We need a variable vacuum capacitor for the matching networks and small transmitters we build at 13.56 MHz, about 1,000 a year. Our customers retune all day, by motor or by knob, and the parts we can buy are too long for the new cabinet. It has to go from 25 pF or less up to at least 900 pF, stand 9 kV peak and carry 50 A. Cabinet air gets to 50 °C and there is no fan or water. Keep at least 50 mm of insulating surface between the two live ends.

It hangs between two strap clamps we already use, both 12.7 mm wide: one closes on 50.8 mm, the other on 79.4 mm. The unit can lie or stand. The bay is 265 mm long and gives you a 110 mm circle around the shaft axis, with everything that sticks out included. The clamps' brackets will take 1.9 kg. The drive coupling has a 12.7 mm bore, needs 12 mm of shaft and can't follow a shaft that moves in or out. It insulates, so the drive may be live.

Full range should take 20 to 35 turns, so that people can set it finely. The motor gives 0.3 N m at most, and somebody will run it into the ends, so it needs a stop at each end that survives that. The setting must stay put with the motor off. Service people should be able to regrease the drive on site without touching the vacuum. Aim for a factory cost under 500 euros; above that we may as well keep buying.

**Design reasoning**

**What the range, the voltage and the bay ask for**

I design for 10 kV peak, 1 kV above the brief, and allow 20 kV/mm between electrodes in vacuum. The hard combination is 900 pF at that voltage inside 265 mm, with a moving electrode and no leak for years. The loads are air pressure on whatever moves through the vacuum wall, and a 0.3 N m motor driven into a stop.

**Decisions**

1. **Ten cans interleaved with ten.** Concentric copper cans overlap without touching, with 0.6 mm radial gaps and 0.3 mm walls. The largest is 75 mm across. The 19 gaps have mean radii that add up to 547 mm, so each millimetre of overlap gives 0.0556 × 547 / 0.6 = 50.7 pF. An overlap of 19 mm gives 964 pF. Five cans a set would give about 28 pF/mm and need a 35 mm stroke; the bellows would grow by about 50 mm and the unit to at least 287 mm, too long for the bay.

2. **Can floors brazed into one plate.** The field pulls neighbouring walls together and tries to make them oval. The floors nest on a cone that centres them, with 0.05 mm of braze foil between them, so each stack acts as one thick plate. Rims are rounded at 0.12 mm, because a sharp rim would start an arc.

3. **A formed bellows as the moving seal.** A sliding seal would leak into a tube that is never pumped again. An edge-welded bellows is shorter, but its many welds work against the cost aim. I use a hydroformed phosphor bronze bellows, 55 mm over the folds and 41 mm in the bore, with two 0.11 mm plies. A 22 mm stroke takes it from 82.5 to 60.5 mm, or 1.10 to 0.80 of its 75.2 mm free length, and leaves the cans 3 mm out of mesh. A 0.03 mm copper skin carries the current; the skin depth at 13.56 MHz is 0.018 mm.

4. **Air pressure as the return spring.** Air acts on the bellows' mean diameter of 48 mm: 0.1013 × 1,810 = 183 N toward full overlap. The bellows takes away 24 N at that end and adds 49 N at the other, so the pull runs from 159 to 232 N. It always acts one way and takes up the backlash.

5. **The screw turns, the nut travels.** A rising screw would move the coupling by 22 mm. Here the screw hangs from a collar on a thrust bearing and draws a nut fixed in the electrode's sleeve. The bellows, stiff in twist, keeps the nut from turning. M6 x 0.75 gives 22 / 0.75 = 29.3 turns. Its lead angle of 2.5° is below the friction angle of about 6.6° at a greased friction of 0.1, so the setting holds.

6. **A ball thrust bearing.** At a friction of 0.15 the thread needs 232 × 2.76 × 0.218 = 0.14 N m. A plain collar face would add 232 × 0.15 × 4.6 = 0.16 N m and use up the whole motor.

7. **The guide goes inside the bellows.** The sleeve runs in a 78 mm bronze guide with 0.02 mm of play. The can rims overhang it by 62 mm, so they can sag 0.01 + 0.02 × 62 / 78 = 0.026 mm. About 50 mm of the guide sits inside the bellows; outside, it would bring the unit to about 287 mm.

8. **Glass fused straight to thin copper.** Metallised ceramic with expansion-matched rings is stronger but dearer. Copper shrinks more than borosilicate glass: over 500 K the cup's edge wants to come in 42.75 × 13.2e-6 × 500 = 0.28 mm further. So each cup thins to 0.1 mm at its glass bead and 0.04 mm at the tip, and yields instead of cracking the glass.

9. **Stops at both ends.** At least capacitance the nut's flange lands on a step in the housing. At greatest capacitance it lands on the guide, and at most 0.1 mm later a shim on the screw's shoulder meets the housing. Without the shim the shaft would move out 0.3 mm there, and the coupling can't follow it. The shim is 0.2 mm thick at the nominal play and is picked for each unit, because the bearing and the turned lengths vary. With a friction of 0.1, the motor can pull the screw to 300 / (2.76 × 0.16) = 680 N at the outer stop. That is 31 MPa on its 22 mm² section.

10. **An aluminium housing that unscrews.** It sits on an M40 x 1.5 neck. In steel it would weigh about 0.32 kg more and bring the unit to 2.0 kg, over the limit.

**Making 1,000 tubes a year**

- **Cups:** spun from copper sheet, then the thin edge is turned on both faces. Spinning needs corner radii and a shape that opens toward the mouth. The outside is silver plated last.
- **Cans:** laser-cut blanks, drawn and ironed, with rounded corners and a centring cone in the floor.
- **Moving plate:** laser cut and tumbled.
- **Envelope and beads:** worked on a glass lathe and annealed, with even walls and round blends.
- **Hub, stem, end ring, guide, nut, screw, collar and housing:** turned. The sleeve is turned and then ground for its running fit.
- **Bought:** F6-12M thrust bearing, M3 x 4 set screw and 6 x 12 mm shim rings, stacked where needed to give steps of 0.05 mm.

**Putting the tube together**

1. Braze the fixed cans to their stem in a jig, then braze that set into the fixed cup with a filler that melts lower.
2. Braze plate, moving cans, hub, sleeve, bellows, end ring and drive cup. A jig bush centres the sleeve in the guide's place.
3. Clean and leak test both halves, then melt the beads onto the cups' edges.
4. Fuse the envelope to both beads. While the glass is soft, shift the halves to the least capacitance, which centres the cans. Anneal, pump, bake near 400 °C and melt the pump tip shut.
5. Plate the terminals. Bond in the greased guide and lock the nut into the sleeve. Both come after the bake, which grease and adhesive would not survive.
6. Build screw, bearing and collar into the housing dry and measure the end play. Pick the shim that leaves 0.05 to 0.1 mm, stick it to the screw's shoulder and build the set again with grease and thread locker. Wind the screw into the nut to half stroke and tighten the housing onto the neck.
7. Measure the capacitance and test at voltage.

**Against the brief**

- **At least 900 pF:** met by calculation, 964 pF from the overlap alone.
- **25 pF or less:** to be tested; I estimate 12 to 17 pF with the glass and outside air.
- **9 kV:** to be tested. The nominal field is 15 kV/mm. If reaming and grinding scatter opens the guide play to 0.05 mm, the smallest gap is about 0.54 mm and the field 17 kV/mm. The cans' own scatter and the stronger field at their rims still have to be worked out.
- **50 A in 50 °C air:** to be tested. The bellows' folds alone are at least 280 mm of copper skin, 151 mm around: 0.95 × 280 / 151 = 1.8 milliohms, or 4.4 W, and their round bends add some more. Cups and cans add to that. The total, and how hot the moving cans get in vacuum, must be calculated before release.
- **50 mm of insulation:** met, 63 mm along the glass.
- **Bay:** met, 237 mm long. The pump tip reaches 53.5 mm from the axis, a 107 mm circle.
- **1.9 kg:** met, 1.68 kg.
- **Lying or standing:** met. The moving set weighs less than the whole unit's 16.5 N, so it can't overcome the 159 N that takes up the backlash.
- **Clamps and coupling:** met, except that the shaft moves out by up to 0.1 mm when it is driven into the inner stop. The shim between the screw's shoulder and the housing takes up the rest of the 0.3 mm play. The brief allows no movement, so this stays open: the buyer must say what the coupling stands, or the shaft needs a second thrust bearing, set without play. The terminals have 13 and 15 mm of straight surface for the 12.7 mm straps, and 16 mm of collar stands clear of the housing, less its rounded end. The smaller terminal leaves only 0.3 mm to spare, which spinning scatter can use up, so it must be made longer.
- **20 to 35 turns:** met, 29.3.
- **0.3 N m:** met by calculation at 0.14 N m while greased. If the thread runs dry and friction reaches 0.36, the motor stalls.
- **Setting holds:** met by the thread angle; to be tested under vibration.
- **Stops:** present at both ends. The bearing's static rating against 680 N, and the collar's lock against 0.3 N m backwards, are to be tested.
- **Regreasing:** met for the screw and nut; open for the guide and thrust bearing, which keep their first grease and need a way in for more. At greatest capacitance the nut rests on the guide; housing and shaft unscrew together, the shaft turning twice for each turn of the housing.
- **500 euros:** not costed. Glass, the formed bellows and spun cups serve it.

Four weak spots stay open. Brazing leaves the bellows soft, and a full stroke works it close to its limit, so its life needs a cycling test. Before that, I need the number of strokes from the buyer and a stress sum for the soft folds. The copper beside each bead is only 0.1 mm thick, so the clamps must line up and not twist the tube; the buyer has to tell us how true they are. The sealed tube has no getter and can't be repaired, so its vacuum life must be worked out from measured leakage and outgassing. The drive is live at the potential of the larger terminal, so a knob too must sit behind the insulating coupling.

design.py (build123d, millimetres) builds the pieces and their assembly, and ends with product, the parts list, where each made piece names the folder of its shop programs. Its other words: bodies: what moves as one, the first standing still; joins: how the copies of a body hold; joints: a tree, each at 0 in the pose drawn; stops: copies that meet at the end of a range; couples: gears, screws, belts and cables; springs: their two ends; order: each copy with the way it comes from, and how far; show: about six seconds of the product at work; stands: false if it is held, hung or bolted down; mounted: what a wall, door or bench holds; part_of: the larger machine; in_place: wound, tied or threaded where it sits; yearly: how many are made in a year; spec: the ratings, loads, sizes and flows of such a product; fills: oil, gas, sand, potting or vacuum in a vessel, not drawn.

FILE: design.py
"""Glass variable vacuum capacitor, 12 to 1,000 pF, 10 kV. Each piece turns about its own z; sizes named _AT are measured from the fixed end."""
from math import hypot, pi

from build123d import *


BRAZE_GAP, CLOSE_FIT = 0.05, 0.02  # on the diameter

# Glass
GLASS_D, GLASS_WALL, GLASS_AT, GLASS_L = 89, 2.5, 44, 53
TIP_FOOT_D, TIP_D, TIP_END_D, TIP_NECK_Z, TIP_H = 15, 9, 4.5, 2, 9
TIP_BLEND, TIP_R, TIP_WALL, TIP_AT, TIP_TURN = 4, 2.5, 1.5, 78, -15
BEAD_D, BEAD_BORE, BEAD_L, BEAD_R = 89.5, 81, 5, 1.3
SEAL_D, SEAL_L = 85.5, 3  # the copper's edge inside the bead

# Cups
CUP_WALL = 1.2
CUP_R = 2 * CUP_WALL  # inside corners
CUP_D, FLARE_L, FLARE_R = 79.4, 12, 30  # the drive cup takes a 3 1/8 inch strap clamp, half an inch wide
TERMINAL_D, TERMINAL_L = 50.8, 19  # takes a 2 inch strap clamp, half an inch wide
EDGE_TIP, EDGE_ROOT, FLARE_WALL, TAPER_L = 0.04, 0.1, 0.5, 19  # copper left at the tip, the bead's face and the flare's foot
ROOT_D = SEAL_D - (SEAL_D - CUP_D) * SEAL_L / FLARE_L
CROWN_AT, CROWN_D = 145, 54
DOME_D, DOME_Z, DOME_R, DOME_H = 70, 7, 20, 14
FIXED_CUP_L = GLASS_AT - BEAD_L + SEAL_L
DRIVE_CUP_L = CROWN_AT - (GLASS_AT + GLASS_L + BEAD_L - SEAL_L)

# Electrodes
PLATE_D, PLATE_T, PLATE_R, PLATE_AT = 75, 2, 0.6, 52.5
HUB_D, HUB_L = 42, 7
CANS, CAN_WALL, CAN_R, RIM_R, GAP = 10, 0.3, 1, 0.12, 0.6  # cans in each set
NEST_D, NEST_TOP_D, NEST_H = 28, 24, 4.2  # the cans centre each other on this cone
FLOOR_GAP = 0.05  # braze foil joins the floors into one plate, which keeps the walls round against the field's pull
NEST_PITCH, NEST_SLOPE = CAN_WALL + FLOOR_GAP, 2 * NEST_H / (NEST_D - NEST_TOP_D)
NEST_STEP = (CAN_WALL * hypot(1, NEST_SLOPE) - NEST_PITCH) / NEST_SLOPE  # in radius, from each cone to the one that lies on it
CAN_HOLE, BOSS_D, BOSS_L, PLATE_HOLE = 21, 19.5, 10, NEST_D + 0.15
FIXED_CANS_AT, FIXED_RIM_AT, MOVING_RIM_AT = 21, 46, 27
PLUG_D, PLUG_L, SPOT_FACE_D = 6, 1, 29
STEM_L = FIXED_CANS_AT - PLUG_L
STROKE = 22  # draws the cans 3 clear of each other

# Bellows
BELLOWS_D, BELLOWS_BORE, BELLOWS_L, FOLDS = 55, 41, 82.5, 20
PLY, PLIES, SKIN = 0.11, 2, 0.03  # thin plies bear the stroke though brazed soft; the outer one's copper skin carries the current
BELLOWS_FREE, BELLOWS_RATE = 75.2, 3.3  # mm and N/mm
CUFF_D, CUFF_L = BELLOWS_BORE + 2 * PLIES * PLY, 2
SEAT_D, SEAT_L = BELLOWS_BORE - BRAZE_GAP, 3  # the cuffs lap these
BELLOWS_AT = PLATE_AT + HUB_L

# Guide
REGISTER_D, REGISTER_H, LAND_D = 42, 3, 49
NECK_D, NECK_PITCH, NECK_L, NECK_THREAD_L = 40, 1.5, 10, 7.5  # M40 x 1.5 for the housing
RING_AT = BELLOWS_AT + BELLOWS_L
RING_T, RING_L = CROWN_AT - CUP_WALL - RING_AT, CROWN_AT + REGISTER_H + NECK_L - RING_AT
BREATHER_D, BREATHER_CIRCLE, BREATHERS = 3, 29, 2
GUIDE_D, GUIDE_BORE, GUIDE_L, GUIDE_HEAD_D, GUIDE_HEAD_L = 21, 15.5, 78, 24, 9
GREASE_D, GREASE_W, GREASE_Z = 16.5, 4, (-54, -28)
SLEEVE_D, SLEEVE_BORE, SOCKET_L = GUIDE_BORE - CLOSE_FIT, 10, 17
SLEEVE_AT = BELLOWS_AT + SEAT_L - SOCKET_L
NUT_AT = RING_AT + RING_L + GUIDE_HEAD_L
SLEEVE_L = NUT_AT - SLEEVE_AT
SLEEVE_HOLES = (SOCKET_L + 2.5, SLEEVE_L - 18)  # a vent, and a hole for the bar that holds the sleeve while the nut is tightened

# Drive
SCREW_D, PITCH, SCREW_CORE = 6, 0.75, 5.3  # M6 x 0.75, which locks itself
NUT_THREAD, NUT_PITCH, NUT_SHANK_L, SLEEVE_THREAD_L, SLEEVE_CORE_L = 12, 1, 11, 13, 16  # M12 x 1
NUT_D, NUT_T, RELIEF_D, RELIEF_L = 27, 5, 10.5, 2
SPANNER_HOLE, SPANNER_CIRCLE, SPANNER_HOLES = 2, 17, 2
BEARING_D, BEARING_H, RACE_T = 12, 4.5, 1.25  # thrust bearing F6-12M
COLLAR_D, COLLAR_L, COLLAR_R, COLLAR_AT = 12.7, 20, 1.2, 217  # takes a half-inch coupling or knob
COLLAR_MOUTH_D, COLLAR_FREE_L, COLLAR_THREAD_L, COLLAR_CORE_L = 6.4, 1, 9.5, 12.5
SET_D, SET_L, SET_Z, SET_TURN = 3, 4, 10, -30
JOURNAL_D, END_THREAD_L, PILOT_D, SHANK_D, SHANK_L, THREAD_L = 5.97, 8, 4, 8, 7, 43
SLOT_W, SLOT_L, END_PLAY = 1, 1.5, 0.3
SHIM_D, SHIM_T = 12, 0.2  # picked to the measured end play, of which it leaves 0.1 at most
BEARING_AT = COLLAR_AT - BEARING_H

# Housing
BASE_D, BASE_L, CONE_L, NOSE_D, HOUSING_L, NOSE_CHAMFER = 54, 21, 7.5, 39, 76, 2
VENT_D, VENT_Z, VENT_TURN = 3.5, 31.5, 225
MOUTH_L, HOUSING_THREAD_L, ROOM_D, STOP_BORE, TOP_T = 6, 15, 33, 20, 16
RECESS_D, BEARING_SEAT_D = 13.2, BEARING_D + 0.1
RECESS_L = CROWN_AT + HOUSING_L - BEARING_AT
STOP_Z = NUT_AT + NUT_T + STROKE - CROWN_AT  # the nut's flange lands on this step at least capacitance
SCREW_AT = CROWN_AT + HOUSING_L - TOP_T - END_PLAY
JOURNAL_L, PILOT_Z = COLLAR_AT + END_THREAD_L - SCREW_AT, COLLAR_AT + COLLAR_CORE_L - SCREW_AT
EDGE = 0.4  # chamfer on turned edges

UP = (Align.CENTER, Align.CENTER, Align.MIN)
DOWN = (Align.CENTER, Align.CENTER, Align.MAX)


def section(corners):
    """A half section from corners (r, z), or (r, z, radius) where they are rounded."""
    with BuildSketch(Plane.XZ) as half:
        Polygon(*[c[:2] for c in corners], align=None)
        for r, z, radius in (c for c in corners if len(c) == 3):
            fillet(half.vertices().sort_by_distance((r, z))[0], radius)
    return half.sketch


def rim(piece, d, z):
    """The round edge of diameter d at height z."""
    return piece.edges().filter_by(GeomType.CIRCLE).filter_by(lambda e: abs(e.radius - d / 2) + (e.arc_center - Vector(0, 0, z)).length < 1e-3)


def mandrel(corners):
    """The inside line of a formed piece, from its centre hole to its mouth."""
    with BuildLine() as line:
        FilletPolyline(*[c[:2] for c in corners], radius=[c[2] for c in corners[1:-1]])
    return line.wire()


def sheet_section(corners, wall):
    with BuildSketch(Plane.XZ) as half:
        with BuildLine():
            add(mandrel(corners))
            offset(amount=wall, side=Side.RIGHT)
        make_face()
    return half.sketch


def flare(length):
    """The outside of a cup's mouth, which opens out to the glass."""
    return [(SEAL_D / 2, length), (CUP_D / 2, length - FLARE_L, FLARE_R), (CUP_D / 2, length - TAPER_L)]


def feather(length):
    """The inside of a cup's mouth: the wall tapers at 2.5 degrees toward the bead, so that it yields to the glass."""
    return [(SEAL_D / 2 - EDGE_TIP, length), (ROOT_D / 2 - EDGE_ROOT, length - SEAL_L),
            (CUP_D / 2 - FLARE_WALL, length - FLARE_L, FLARE_R), (CUP_D / 2 - CUP_WALL, length - TAPER_L)]


def can_d(k):
    """Outside diameter of the k-th can from the outside; even ones move, odd ones are fixed."""
    return PLATE_D - 2 * k * (CAN_WALL + GAP)


def can_at(k):
    rise = FLOOR_GAP + k // 2 * NEST_PITCH
    return FIXED_CANS_AT + rise if k % 2 else PLATE_AT - rise


def can_line(k):
    height = FIXED_RIM_AT - can_at(k) if k % 2 else can_at(k) - MOVING_RIM_AT
    r, top = can_d(k) / 2 - CAN_WALL, CAN_WALL + NEST_H + NEST_STEP * NEST_SLOPE
    crown, foot = NEST_TOP_D / 2 + k // 2 * NEST_STEP, NEST_D / 2 + (k // 2 + 1) * NEST_STEP
    return [(CAN_HOLE / 2, top), (crown, top, CAN_R), (foot, CAN_WALL, CAN_R), (r, CAN_WALL, CAN_R), (r, height)]


FIXED_CUP = [(PLUG_D / 2, CUP_WALL), (TERMINAL_D / 2 - CUP_WALL, CUP_WALL, CUP_R),
             (TERMINAL_D / 2 - CUP_WALL, TERMINAL_L + CUP_WALL, CUP_R + CUP_WALL), (CUP_D / 2 - CUP_WALL, TERMINAL_L + CUP_WALL, CUP_R)]
DRIVE_CUP = [(REGISTER_D / 2, CUP_WALL), (CROWN_D / 2, CUP_WALL, CUP_R), (DOME_D / 2, DOME_Z, DOME_R), (CUP_D / 2 - CUP_WALL, DOME_H, 2 * CUP_R)]
BEAD = [(BEAD_D / 2, 0, BEAD_R), (BEAD_D / 2, BEAD_L, (BEAD_D - GLASS_D) / 2),
        (BEAD_BORE / 2, BEAD_L, (GLASS_D - BEAD_BORE) / 2 - GLASS_WALL), (BEAD_BORE / 2, 0, BEAD_R)]
SEALED_EDGE = [(ROOT_D / 2, 0), (SEAL_D / 2, SEAL_L), *feather(SEAL_L)[:2]]
TIP = [(TIP_FOOT_D / 2, -GLASS_WALL / 2), (TIP_D / 2, TIP_NECK_Z, TIP_BLEND), (TIP_END_D / 2, TIP_H, TIP_R), (0, TIP_H)]
TIP_ROOM = [(TIP_D / 2 - TIP_WALL, -2 * GLASS_WALL), (TIP_D / 2 - TIP_WALL, TIP_NECK_Z),
            (TIP_END_D / 4, TIP_H - TIP_WALL, TIP_R - TIP_WALL), (0, TIP_H - TIP_WALL)]
HOUSING_OUTSIDE = [(BASE_D / 2, 0), (BASE_D / 2, BASE_L), (NOSE_D / 2, BASE_L + CONE_L), (NOSE_D / 2, HOUSING_L)]
HOUSING_ROOM = [(REGISTER_D / 2, 0), (REGISTER_D / 2, MOUTH_L), ((NECK_D - NECK_PITCH) / 2, MOUTH_L), ((NECK_D - NECK_PITCH) / 2, BASE_L),
                (ROOM_D / 2, BASE_L + CONE_L / 2), (ROOM_D / 2, STOP_Z)]


def make_envelope():
    with BuildPart() as tip:  # the pump tube, melted shut
        revolve(section([(0, -GLASS_WALL / 2), *TIP]), Axis.Z)
    with BuildPart() as room:
        revolve(section([(0, -2 * GLASS_WALL), *TIP_ROOM]), Axis.Z)
    side = Location((0, GLASS_D / 2, TIP_AT - GLASS_AT), (-90, 0, 0))
    with BuildPart() as envelope:
        Cylinder(GLASS_D / 2, GLASS_L, align=UP)
        Hole(GLASS_D / 2 - GLASS_WALL)
        add(side * tip.part)
        add(side * room.part, mode=Mode.SUBTRACT)
    return envelope.part


def make_bead():
    with BuildPart() as bead:
        revolve(section(BEAD), Axis.Z)
        revolve(section(SEALED_EDGE), Axis.Z, mode=Mode.SUBTRACT)  # melted on, the glass lies on both faces of the copper
    return bead.part


def make_cup(line, length):
    with BuildPart() as cup:
        revolve(sheet_section([*line, feather(length)[-1]], CUP_WALL), Axis.Z)
        revolve(section(feather(length) + flare(length)[::-1]), Axis.Z)
    return cup.part


def make_fixed_cup():
    spun = make_cup(FIXED_CUP, FIXED_CUP_L)
    with BuildPart() as cup:
        add(spun)
        with Locations((0, 0, PLUG_L)):  # a square seat for the stem
            Cylinder(SPOT_FACE_D / 2, CUP_WALL, align=UP, mode=Mode.SUBTRACT)
    return cup.part


def make_drive_cup():
    return make_cup(DRIVE_CUP, DRIVE_CUP_L)


def make_can(k):
    with BuildPart() as can:
        revolve(sheet_section(can_line(k), CAN_WALL), Axis.Z)
        fillet(can.edges().filter_by(GeomType.CIRCLE).group_by(Axis.Z)[-1], RIM_R)  # a sharp rim would start an arc
    return can.part


def make_stem():
    with BuildPart() as stem:
        Cylinder(NEST_D / 2, STEM_L, align=UP)
        with Locations((0, 0, STEM_L)):
            Cone(NEST_D / 2, NEST_TOP_D / 2, NEST_H, align=UP)  # centres the fixed cans
        Cylinder((PLUG_D - CLOSE_FIT) / 2, PLUG_L, align=DOWN)  # centres the stem in the cup's floor
    return stem.part


def make_hub():
    with BuildPart() as hub:
        Cylinder(BOSS_D / 2, BOSS_L, align=DOWN)
        Cone(NEST_TOP_D / 2, NEST_D / 2, NEST_H, align=DOWN)  # centres the moving cans
        Cylinder(NEST_D / 2, PLATE_T, align=UP)
        with Locations((0, 0, HUB_L)):
            Cylinder(HUB_D / 2, HUB_L - PLATE_T, align=DOWN)
            Cylinder(SEAT_D / 2, SEAT_L, align=UP)
        with Locations((0, 0, HUB_L + SEAT_L)):
            Hole(GUIDE_BORE / 2, SOCKET_L)
        chamfer(rim(hub, BOSS_D, -BOSS_L) + rim(hub, SEAT_D, HUB_L + SEAT_L), EDGE)
    return hub.part


def make_moving_plate():
    with BuildPart() as plate:
        Cylinder(PLATE_D / 2, PLATE_T, align=UP)
        fillet(plate.edges().filter_by(GeomType.CIRCLE), PLATE_R)
        Hole(PLATE_HOLE / 2)
    return plate.part


def make_bellows():
    with BuildPart() as bellows:
        Cylinder(CUFF_D / 2, BELLOWS_L, align=UP)
        with Locations((0, 0, CUFF_L)):  # the room that the hydroformed folds take between the cuffs
            Cylinder(BELLOWS_D / 2, BELLOWS_L - 2 * CUFF_L, align=UP)
        Hole(BELLOWS_BORE / 2)
    return bellows.part


def make_end_ring():
    with BuildPart() as ring:
        Cylinder(LAND_D / 2, RING_T, align=UP)
        Cylinder((REGISTER_D - BRAZE_GAP) / 2, RING_L - NECK_L, align=UP)  # centres the cup and the housing
        Cylinder(NECK_D / 2, RING_L, align=UP)
        Cylinder(SEAT_D / 2, SEAT_L, align=DOWN)
        chamfer(rim(ring, NECK_D, RING_L), 3 * EDGE)
        chamfer(rim(ring, REGISTER_D - BRAZE_GAP, RING_L - NECK_L) + rim(ring, SEAT_D, -SEAT_L), EDGE)
        Hole(GUIDE_D / 2)
        with PolarLocations(BREATHER_CIRCLE / 2, BREATHERS):  # the bellows breathes through these
            Hole(BREATHER_D / 2)
    return ring.part


def make_guide():
    with BuildPart() as guide:
        Cylinder(GUIDE_HEAD_D / 2, GUIDE_HEAD_L, align=DOWN)
        Cylinder((GUIDE_D - CLOSE_FIT) / 2, GUIDE_L, align=DOWN)
        Hole(GUIDE_BORE / 2)
        chamfer(rim(guide, GUIDE_BORE, 0) + rim(guide, GUIDE_BORE, -GUIDE_L) + rim(guide, GUIDE_D - CLOSE_FIT, -GUIDE_L), EDGE)
        with Locations(*[(0, 0, z) for z in GREASE_Z]):
            Cylinder(GREASE_D / 2, GREASE_W, align=UP, mode=Mode.SUBTRACT)
    return guide.part


def make_sleeve():
    with BuildPart() as sleeve:
        Cylinder(SLEEVE_D / 2, SLEEVE_L, align=UP)
        Hole(SLEEVE_BORE / 2)
        with Locations((0, 0, SLEEVE_L)):
            Hole(NUT_THREAD / 2, SLEEVE_THREAD_L)
            Hole((NUT_THREAD - NUT_PITCH) / 2, SLEEVE_CORE_L)
        chamfer(rim(sleeve, SLEEVE_D, 0) + rim(sleeve, SLEEVE_D, SLEEVE_L), EDGE)
        with Locations(*[Location((0, 0, z), (90, 0, 0)) for z in SLEEVE_HOLES]):
            Hole(BREATHER_D / 2)
    return sleeve.part


def make_drive_nut():
    with BuildPart() as nut:
        Cylinder(NUT_D / 2, NUT_T, align=UP)
        Cylinder(RELIEF_D / 2, RELIEF_L, align=DOWN)
        with Locations((0, 0, -RELIEF_L)):
            Cylinder(NUT_THREAD / 2, NUT_SHANK_L - RELIEF_L, align=DOWN)
        chamfer(rim(nut, NUT_THREAD, -NUT_SHANK_L), 2 * EDGE)
        chamfer(rim(nut, NUT_D, 0) + rim(nut, NUT_D, NUT_T), EDGE)
        Hole(SCREW_D / 2)
        with PolarLocations(SPANNER_CIRCLE / 2, SPANNER_HOLES):  # for a pin spanner
            Hole(SPANNER_HOLE / 2)
    return nut.part


def make_lead_screw():
    tip = -SHANK_L - THREAD_L
    with BuildPart() as screw:
        Cylinder(PILOT_D / 2, PILOT_Z, align=UP)  # the collar is tightened onto its end, and the set screw bites its side
        Cylinder(JOURNAL_D / 2, JOURNAL_L, align=UP)
        Cylinder(SHANK_D / 2, SHANK_L, align=DOWN)  # its shim meets the housing and stops the shaft just past greatest capacitance
        Cylinder(SCREW_D / 2, -tip, align=DOWN)
        chamfer(rim(screw, JOURNAL_D, JOURNAL_L), EDGE)
        chamfer(rim(screw, SCREW_D, tip), 2 * EDGE)
        with Locations((0, 0, tip)):  # a screwdriver holds it while the collar is tightened
            Box(SHANK_D, SLOT_W, SLOT_L, align=UP, mode=Mode.SUBTRACT)
    return screw.part


def make_shim():
    with BuildPart() as shim:
        Cylinder(SHIM_D / 2, SHIM_T, align=UP)
        Hole(SCREW_D / 2)
    return shim.part


def make_collar():
    with BuildPart() as collar:
        Cylinder(COLLAR_D / 2, COLLAR_L, align=UP)
        fillet(rim(collar, COLLAR_D, COLLAR_L), COLLAR_R)
        chamfer(rim(collar, COLLAR_D, 0), EDGE)
        Cylinder(SCREW_CORE / 2, COLLAR_CORE_L, align=UP, mode=Mode.SUBTRACT)
        Cylinder(SCREW_D / 2, COLLAR_THREAD_L, align=UP, mode=Mode.SUBTRACT)  # this thread carries the air's pull
        Cylinder(COLLAR_MOUTH_D / 2, COLLAR_FREE_L, align=UP, mode=Mode.SUBTRACT)
        with Locations(Location((0, 0, SET_Z), (0, 90, 0))):
            Cylinder(SET_D / 2, COLLAR_D, align=UP, mode=Mode.SUBTRACT)
    return collar.part


def make_housing():
    with BuildPart() as housing:
        revolve(section([(0, 0), *HOUSING_OUTSIDE, (0, HOUSING_L)]), Axis.Z)
        revolve(section([(0, 0), *HOUSING_ROOM, (0, STOP_Z)]), Axis.Z, mode=Mode.SUBTRACT)
        Cylinder(NECK_D / 2, HOUSING_THREAD_L, align=UP, mode=Mode.SUBTRACT)
        Cylinder(STOP_BORE / 2, HOUSING_L - TOP_T, align=UP, mode=Mode.SUBTRACT)
        chamfer(rim(housing, NOSE_D, HOUSING_L), NOSE_CHAMFER)
        chamfer(rim(housing, BASE_D, 0) + rim(housing, REGISTER_D, 0), EDGE)
        with Locations((0, 0, HOUSING_L)):
            CounterBoreHole(SCREW_D / 2, BEARING_SEAT_D / 2, RECESS_L)  # the journal runs in the reamed hole
            Hole(RECESS_D / 2, RECESS_L - BEARING_H + RACE_T)
        with Locations(Location((0, 0, VENT_Z), (0, 90, 0))):
            Cylinder(VENT_D / 2, NOSE_D, align=UP, mode=Mode.SUBTRACT)
    return housing.part


def make_bearing_race():
    with BuildPart() as race:  # the housing washer and its caged balls as one ring
        Cylinder(BEARING_D / 2, BEARING_H - RACE_T, align=UP)
        Hole(SCREW_D / 2 + 0.1)
    return race.part


def make_bearing_washer():
    with BuildPart() as washer:
        Cylinder(BEARING_D / 2 - 0.1, RACE_T, align=DOWN)
        Hole(SCREW_D / 2)
    return washer.part


def make_set_screw(d, length):
    with BuildPart() as screw:
        Cylinder(d / 2, length, align=DOWN)
        chamfer(rim(screw, d, -length), 0.12 * d)
        with BuildSketch():
            RegularPolygon(d / 4, 6, major_radius=False)
        extrude(amount=-0.4 * d, mode=Mode.SUBTRACT)
    return screw.part


OUT, IN = [-1, 0, 0], [1, 0, 0]


def point(at):
    return [-at, 0, BEAD_D / 2]


def place(at, turn=0, flip=False):
    return Location(point(at), (0, -90, 0)) * Rot(180 * flip, 0, turn)


if __name__ == "__main__":
    bead = make_bead()
    assembly = Compound(children=[
        place(0) * make_fixed_cup(),  # Fixed cup-1
        place(PLUG_L) * make_stem(),  # Stem-1
        place(can_at(1)) * make_can(1),  # Fixed can A-1
        place(can_at(3)) * make_can(3),  # Fixed can B-1
        place(can_at(5)) * make_can(5),  # Fixed can C-1
        place(can_at(7)) * make_can(7),  # Fixed can D-1
        place(can_at(9)) * make_can(9),  # Fixed can E-1
        place(can_at(11)) * make_can(11),  # Fixed can F-1
        place(can_at(13)) * make_can(13),  # Fixed can G-1
        place(can_at(15)) * make_can(15),  # Fixed can H-1
        place(can_at(17)) * make_can(17),  # Fixed can I-1
        place(can_at(19)) * make_can(19),  # Fixed can J-1
        place(can_at(0), flip=True) * make_can(0),  # Moving can A-1
        place(can_at(2), flip=True) * make_can(2),  # Moving can B-1
        place(can_at(4), flip=True) * make_can(4),  # Moving can C-1
        place(can_at(6), flip=True) * make_can(6),  # Moving can D-1
        place(can_at(8), flip=True) * make_can(8),  # Moving can E-1
        place(can_at(10), flip=True) * make_can(10),  # Moving can F-1
        place(can_at(12), flip=True) * make_can(12),  # Moving can G-1
        place(can_at(14), flip=True) * make_can(14),  # Moving can H-1
        place(can_at(16), flip=True) * make_can(16),  # Moving can I-1
        place(can_at(18), flip=True) * make_can(18),  # Moving can J-1
        place(PLATE_AT) * make_moving_plate(),  # Moving plate-1
        place(PLATE_AT) * make_hub(),  # Hub-1
        place(SLEEVE_AT) * make_sleeve(),  # Sleeve-1
        place(BELLOWS_AT) * make_bellows(),  # Bellows-1
        place(RING_AT) * make_end_ring(),  # End ring-1
        place(NUT_AT) * make_guide(),  # Guide-1
        place(CROWN_AT, flip=True) * make_drive_cup(),  # Drive cup-1
        place(GLASS_AT - BEAD_L) * bead,  # Fixed bead-1
        place(GLASS_AT + GLASS_L + BEAD_L, flip=True) * bead,  # Drive bead-1
        place(GLASS_AT, TIP_TURN) * make_envelope(),  # Envelope-1
        place(NUT_AT) * make_drive_nut(),  # Drive nut-1
        place(SCREW_AT, SET_TURN) * make_lead_screw(),  # Lead screw-1
        place(SCREW_AT) * make_shim(),  # Shim-1
        place(CROWN_AT, VENT_TURN) * make_housing(),  # Housing-1
        place(BEARING_AT) * make_bearing_race(),  # Bearing race-1
        place(COLLAR_AT) * make_bearing_washer(),  # Bearing washer-1
        place(COLLAR_AT, SET_TURN) * make_collar(),  # Collar-1
        place(COLLAR_AT, SET_TURN) * Location((PILOT_D / 2 + SET_L, 0, SET_Z), (0, 90, 0)) * make_set_screw(SET_D, SET_L),  # Set screw-1
    ])

FIXED = [f"Fixed can {chr(ord('A') + n)}" for n in range(CANS)]
MOVING = [f"Moving can {chr(ord('A') + n)}" for n in range(CANS)]
FIXED_SET = ["Fixed cup-1", "Stem-1", *(f"{name}-1" for name in FIXED)]
MOVING_SET = ["Sleeve-1", "Hub-1", *(f"{name}-1" for name in MOVING)]
VESSEL = ["Envelope-1", "Fixed cup-1", "Drive cup-1"]
COPPER, GLASS, BRONZE = "copper OFHC", "borosilicate glass 3.3", "phosphor bronze"
BEARING = {"bought": "thrust ball bearing F6-12M, 6 x 12 x 4.5", "material": "bearing steel 100Cr6", "finish": "ground steel", "grams": 1}
TUNE = 360 * STROKE / PITCH
PULL = 0.1013 * pi * ((BELLOWS_D + BELLOWS_BORE) / 4) ** 2 + BELLOWS_RATE * (BELLOWS_FREE - BELLOWS_L + STROKE)  # N: air and bellows, fully drawn out


def thread(male, d, pitch, start, end):
    return {"male": male, "d": d, "pitch": pitch, "from": [0, 0, start], "to": [0, 0, end]}


product = {
    "name": "Glass variable vacuum capacitor, 1000 pF 10 kV",
    "yearly": 1000,
    "pieces": {
        "Fixed cup": {"folder": "fixed_cup", "material": COPPER, "finish": "#b3a08c silver", "inside": "copper"},
        "Drive cup": {"folder": "drive_cup", "material": COPPER, "finish": "#b3a08c silver", "inside": "copper"},
        "Stem": {"folder": "stem", "material": COPPER, "finish": "#b3a08c silver"},  # its plug is plated with the cup
        **{name: {"folder": name.lower().replace(" ", "_"), "material": COPPER, "finish": "copper"} for name in FIXED + MOVING},
        "Moving plate": {"folder": "moving_plate", "material": COPPER, "finish": "copper"},
        "Hub": {"folder": "hub", "material": COPPER, "finish": "copper"},
        "Sleeve": {"folder": "sleeve", "material": "stainless steel 304", "finish": "stainless steel",
                   "threads": [thread(False, NUT_THREAD, NUT_PITCH, SLEEVE_L, SLEEVE_L - SLEEVE_THREAD_L)]},
        "Bellows": {"folder": "bellows", "material": BRONZE, "finish": "#d08445 copper"},
        "End ring": {"folder": "end_ring", "material": COPPER, "finish": "copper",
                     "threads": [thread(True, NECK_D, NECK_PITCH, RING_L, RING_L - NECK_THREAD_L)]},
        "Guide": {"folder": "guide", "material": BRONZE, "finish": BRONZE},
        "Fixed bead": {"folder": "bead", "material": GLASS, "finish": "#c8861e"},
        "Drive bead": {"folder": "bead", "material": GLASS, "finish": "#a82814"},
        "Envelope": {"folder": "envelope", "material": GLASS, "finish": "clear"},
        "Drive nut": {"folder": "drive_nut", "material": BRONZE, "finish": BRONZE,
                      "threads": [thread(True, NUT_THREAD, NUT_PITCH, -NUT_SHANK_L, -RELIEF_L), thread(False, SCREW_D, PITCH, NUT_T, -NUT_SHANK_L)]},
        "Lead screw": {"folder": "lead_screw", "material": "stainless steel 303", "finish": "stainless steel",
                       "threads": [thread(True, SCREW_D, PITCH, -SHANK_L - THREAD_L, -SHANK_L - 2 * PITCH),
                                   thread(True, SCREW_D, PITCH, JOURNAL_L, JOURNAL_L - END_THREAD_L)]},
        "Housing": {"folder": "housing", "material": "aluminium 6061-T6", "finish": "black",
                    "threads": [thread(False, NECK_D, NECK_PITCH, MOUTH_L, HOUSING_THREAD_L)]},
        "Collar": {"folder": "collar", "material": "free-cutting steel 11SMnPb30", "finish": "blackened steel",
                   "threads": [thread(False, SCREW_D, PITCH, COLLAR_FREE_L, COLLAR_THREAD_L)]},
        "Bearing race": BEARING,
        "Bearing washer": BEARING,
        "Set screw": {"bought": f"ISO4026 M{SET_D}x{SET_L}", "finish": "blackened steel"},
        "Shim": {"bought": f"shim ring {SCREW_D} x {SHIM_D} x {SHIM_T}", "material": "stainless steel 304", "finish": "stainless steel"},
    },
    "bodies": {
        "frame": ["Envelope-1"],
        "electrode": [*MOVING_SET, "Moving plate-1", "Drive nut-1"],
        "shaft": ["Lead screw-1", "Shim-1", "Collar-1", "Set screw-1", "Bearing washer-1"],
    },
    "joins": [
        *([a, b, "braze"] for chain in (FIXED_SET, MOVING_SET) for a, b in zip(chain, chain[1:])),  # foil under each floor, which also feeds the cone; a jig holds the rims
        ["Moving plate-1", "Hub-1", "braze"], ["Moving plate-1", "Moving can A-1", "braze"], ["End ring-1", "Drive cup-1", "braze"],
        ["Bellows-1", "End ring-1", "braze"],  # its other cuff is brazed onto the hub, on another body: see the springs
        ["Fixed bead-1", "Fixed cup-1", "weld"], ["Drive bead-1", "Drive cup-1", "weld"],
        ["Envelope-1", "Fixed bead-1", "weld"], ["Envelope-1", "Drive bead-1", "weld"],
        ["Guide-1", "End ring-1", "glue"],  # retaining compound; its head bears the load
        ["Drive nut-1", "Sleeve-1", "glue"], ["Housing-1", "End ring-1", "glue"],  # removable thread locker
        ["Collar-1", "Lead screw-1", "glue"], ["Set screw-1", "Collar-1", "glue"], ["Shim-1", "Lead screw-1", "glue"],  # thread locker
    ],
    "joints": [
        {"name": "tune", "type": "hinge", "on": "frame", "moves": "shaft", "at": point(COLLAR_AT), "axis": IN, "range": [0, TUNE]},
        {"name": "travel", "type": "slide", "on": "frame", "moves": "electrode", "at": point(RING_AT), "axis": OUT, "range": [0, STROKE]},
    ],
    "couples": [{"follows": "travel", "drive": "tune", "ratio": PITCH / 360, "between": ["Drive nut-1", "Lead screw-1"]}],
    "stops": [{"joint": "travel", "at": 0, "between": ["Drive nut-1", "Guide-1"]},
              {"joint": "travel", "at": STROKE, "between": ["Drive nut-1", "Housing-1"]}],
    # Air pressure on the bellows returns the electrode; the folds only add to it or take from it
    # Both its cuffs are brazed, to Hub-1 and End ring-1: it seals, carries the current and keeps the electrode from turning
    "springs": [{"copy": "Bellows-1", "from": ["electrode", point(BELLOWS_AT)], "to": ["frame", point(RING_AT)]}],
    "stands": False, "mounted": ["Fixed cup-1", "Drive cup-1"], "part_of": "radio transmitter",  # in use, two strap clamps hold it
    "fills": [{"in": "Envelope-1", "of": "vacuum", "litres": 0.4}],
    # Threaded pieces are screwed in
    "order": [
        {"group": "fixed set", "steps": [  # brazed first, with a filler that melts higher, on a jig that backs the floors
            {"put": ["Stem-1"]},
            *({"put": [copy], "from": OUT, "travel": 50} for copy in FIXED_SET[2:])]},
        {"group": "fixed end", "steps": [
            {"put": ["Fixed cup-1"]},
            {"put": ["@fixed set"], "from": OUT, "travel": 50}]},
        {"group": "drive end", "steps": [
            {"put": ["Hub-1"]},
            *({"put": [copy], "from": IN, "travel": 40} for copy in ["Moving plate-1", *MOVING_SET[2:]]),
            {"put": ["Sleeve-1"], "from": OUT, "travel": 30},
            {"put": ["Bellows-1"], "from": OUT, "travel": 110},
            {"put": ["End ring-1"], "from": OUT, "travel": 30},  # a jig bush in the guide's place centres the sleeve through all hot work
            {"put": ["Drive cup-1"], "from": OUT, "travel": 70}]},
        {"put": ["@drive end"]},
        {"put": ["Drive bead-1"], "in_place": "poured"},
        {"put": ["Envelope-1"], "from": IN, "travel": 90},
        {"group": "beaded end", "steps": [
            {"put": ["@fixed end"]},
            {"put": ["Fixed bead-1"], "in_place": "poured"}]},
        # While the glass is soft, the halves are shifted to the least capacitance, which centres the cans. The tube is then annealed,
        # pumped, baked and melted shut, with nitrogen in the bellows and a rod in the sleeve's thread against the air's pull.
        {"put": ["@beaded end"], "from": IN, "travel": 40},
        {"put": ["Guide-1"], "from": OUT, "travel": 85},  # cold and greased
        {"put": ["Drive nut-1"], "from": OUT, "travel": 20},
        {"group": "screw", "steps": [
            {"put": ["Lead screw-1"]},
            {"put": ["Shim-1"], "from": OUT, "travel": 30}]},  # stuck to the shoulder
        {"group": "drive", "steps": [
            {"put": ["Housing-1"]},
            {"put": ["@screw"], "from": IN, "travel": 100},  # thread and journal greased
            {"put": ["Bearing race-1", "Bearing washer-1"], "from": OUT, "travel": 30},
            {"put": ["Collar-1"], "from": OUT, "travel": 25},
            {"put": ["Set screw-1"], "from": list(place(0, SET_TURN).x_axis.direction), "travel": 15}]},
        {"put": ["@drive"], "from": OUT, "travel": 30},  # the screw is wound to half stroke, then the housing is tightened onto the cup
    ],
    "show": [{"move": {"tune": TUNE}, "seconds": 3.5, "steady": True}, {"move": {"tune": 0}, "seconds": 3, "steady": True}],
    "spec": {
        "size": [COLLAR_AT + COLLAR_L, None, BEAD_D], "grams": 1680,
        "peak_volts": 10000, "rf_amps": 60, "rf_mhz": 13.56, "picofarads": [12, 1000], "range_c": [-55, 87],
        "vacuum": VESSEL, "mbar": 1e-7, "bake_c": 400,
        "grease": "MoS2 grease on the lead screw's thread and journal, in the thrust bearing and in the guide",
        "work": [{"drive": "tune", "by": "motor", "out": "travel", "travel": STROKE, "newtons": round(PULL), "rated": 300}],
        # The 1 bar presses on the vessel from outside
        "loads": [{"on": "Hub-1", "newtons": round(PULL), "way": IN, "at": point(BELLOWS_AT)}, *({"in": copy, "bar": 1} for copy in VESSEL)],
        "flows": [{"of": "air", "bar": 0, "in": list((place(CROWN_AT, VENT_TURN) * Pos(NOSE_D / 2 - 1, 0, VENT_Z)).position),
                   "out": list((place(RING_AT) * Pos(BREATHER_CIRCLE / 2, 0, 1)).position)}],  # the bellows only breathes in and out
        "mates": [["Fixed cup-1", f"strap clamp {TERMINAL_D}"], ["Drive cup-1", f"strap clamp {CUP_D}"], ["Collar-1", f"shaft {COLLAR_D}"]],
    },
}
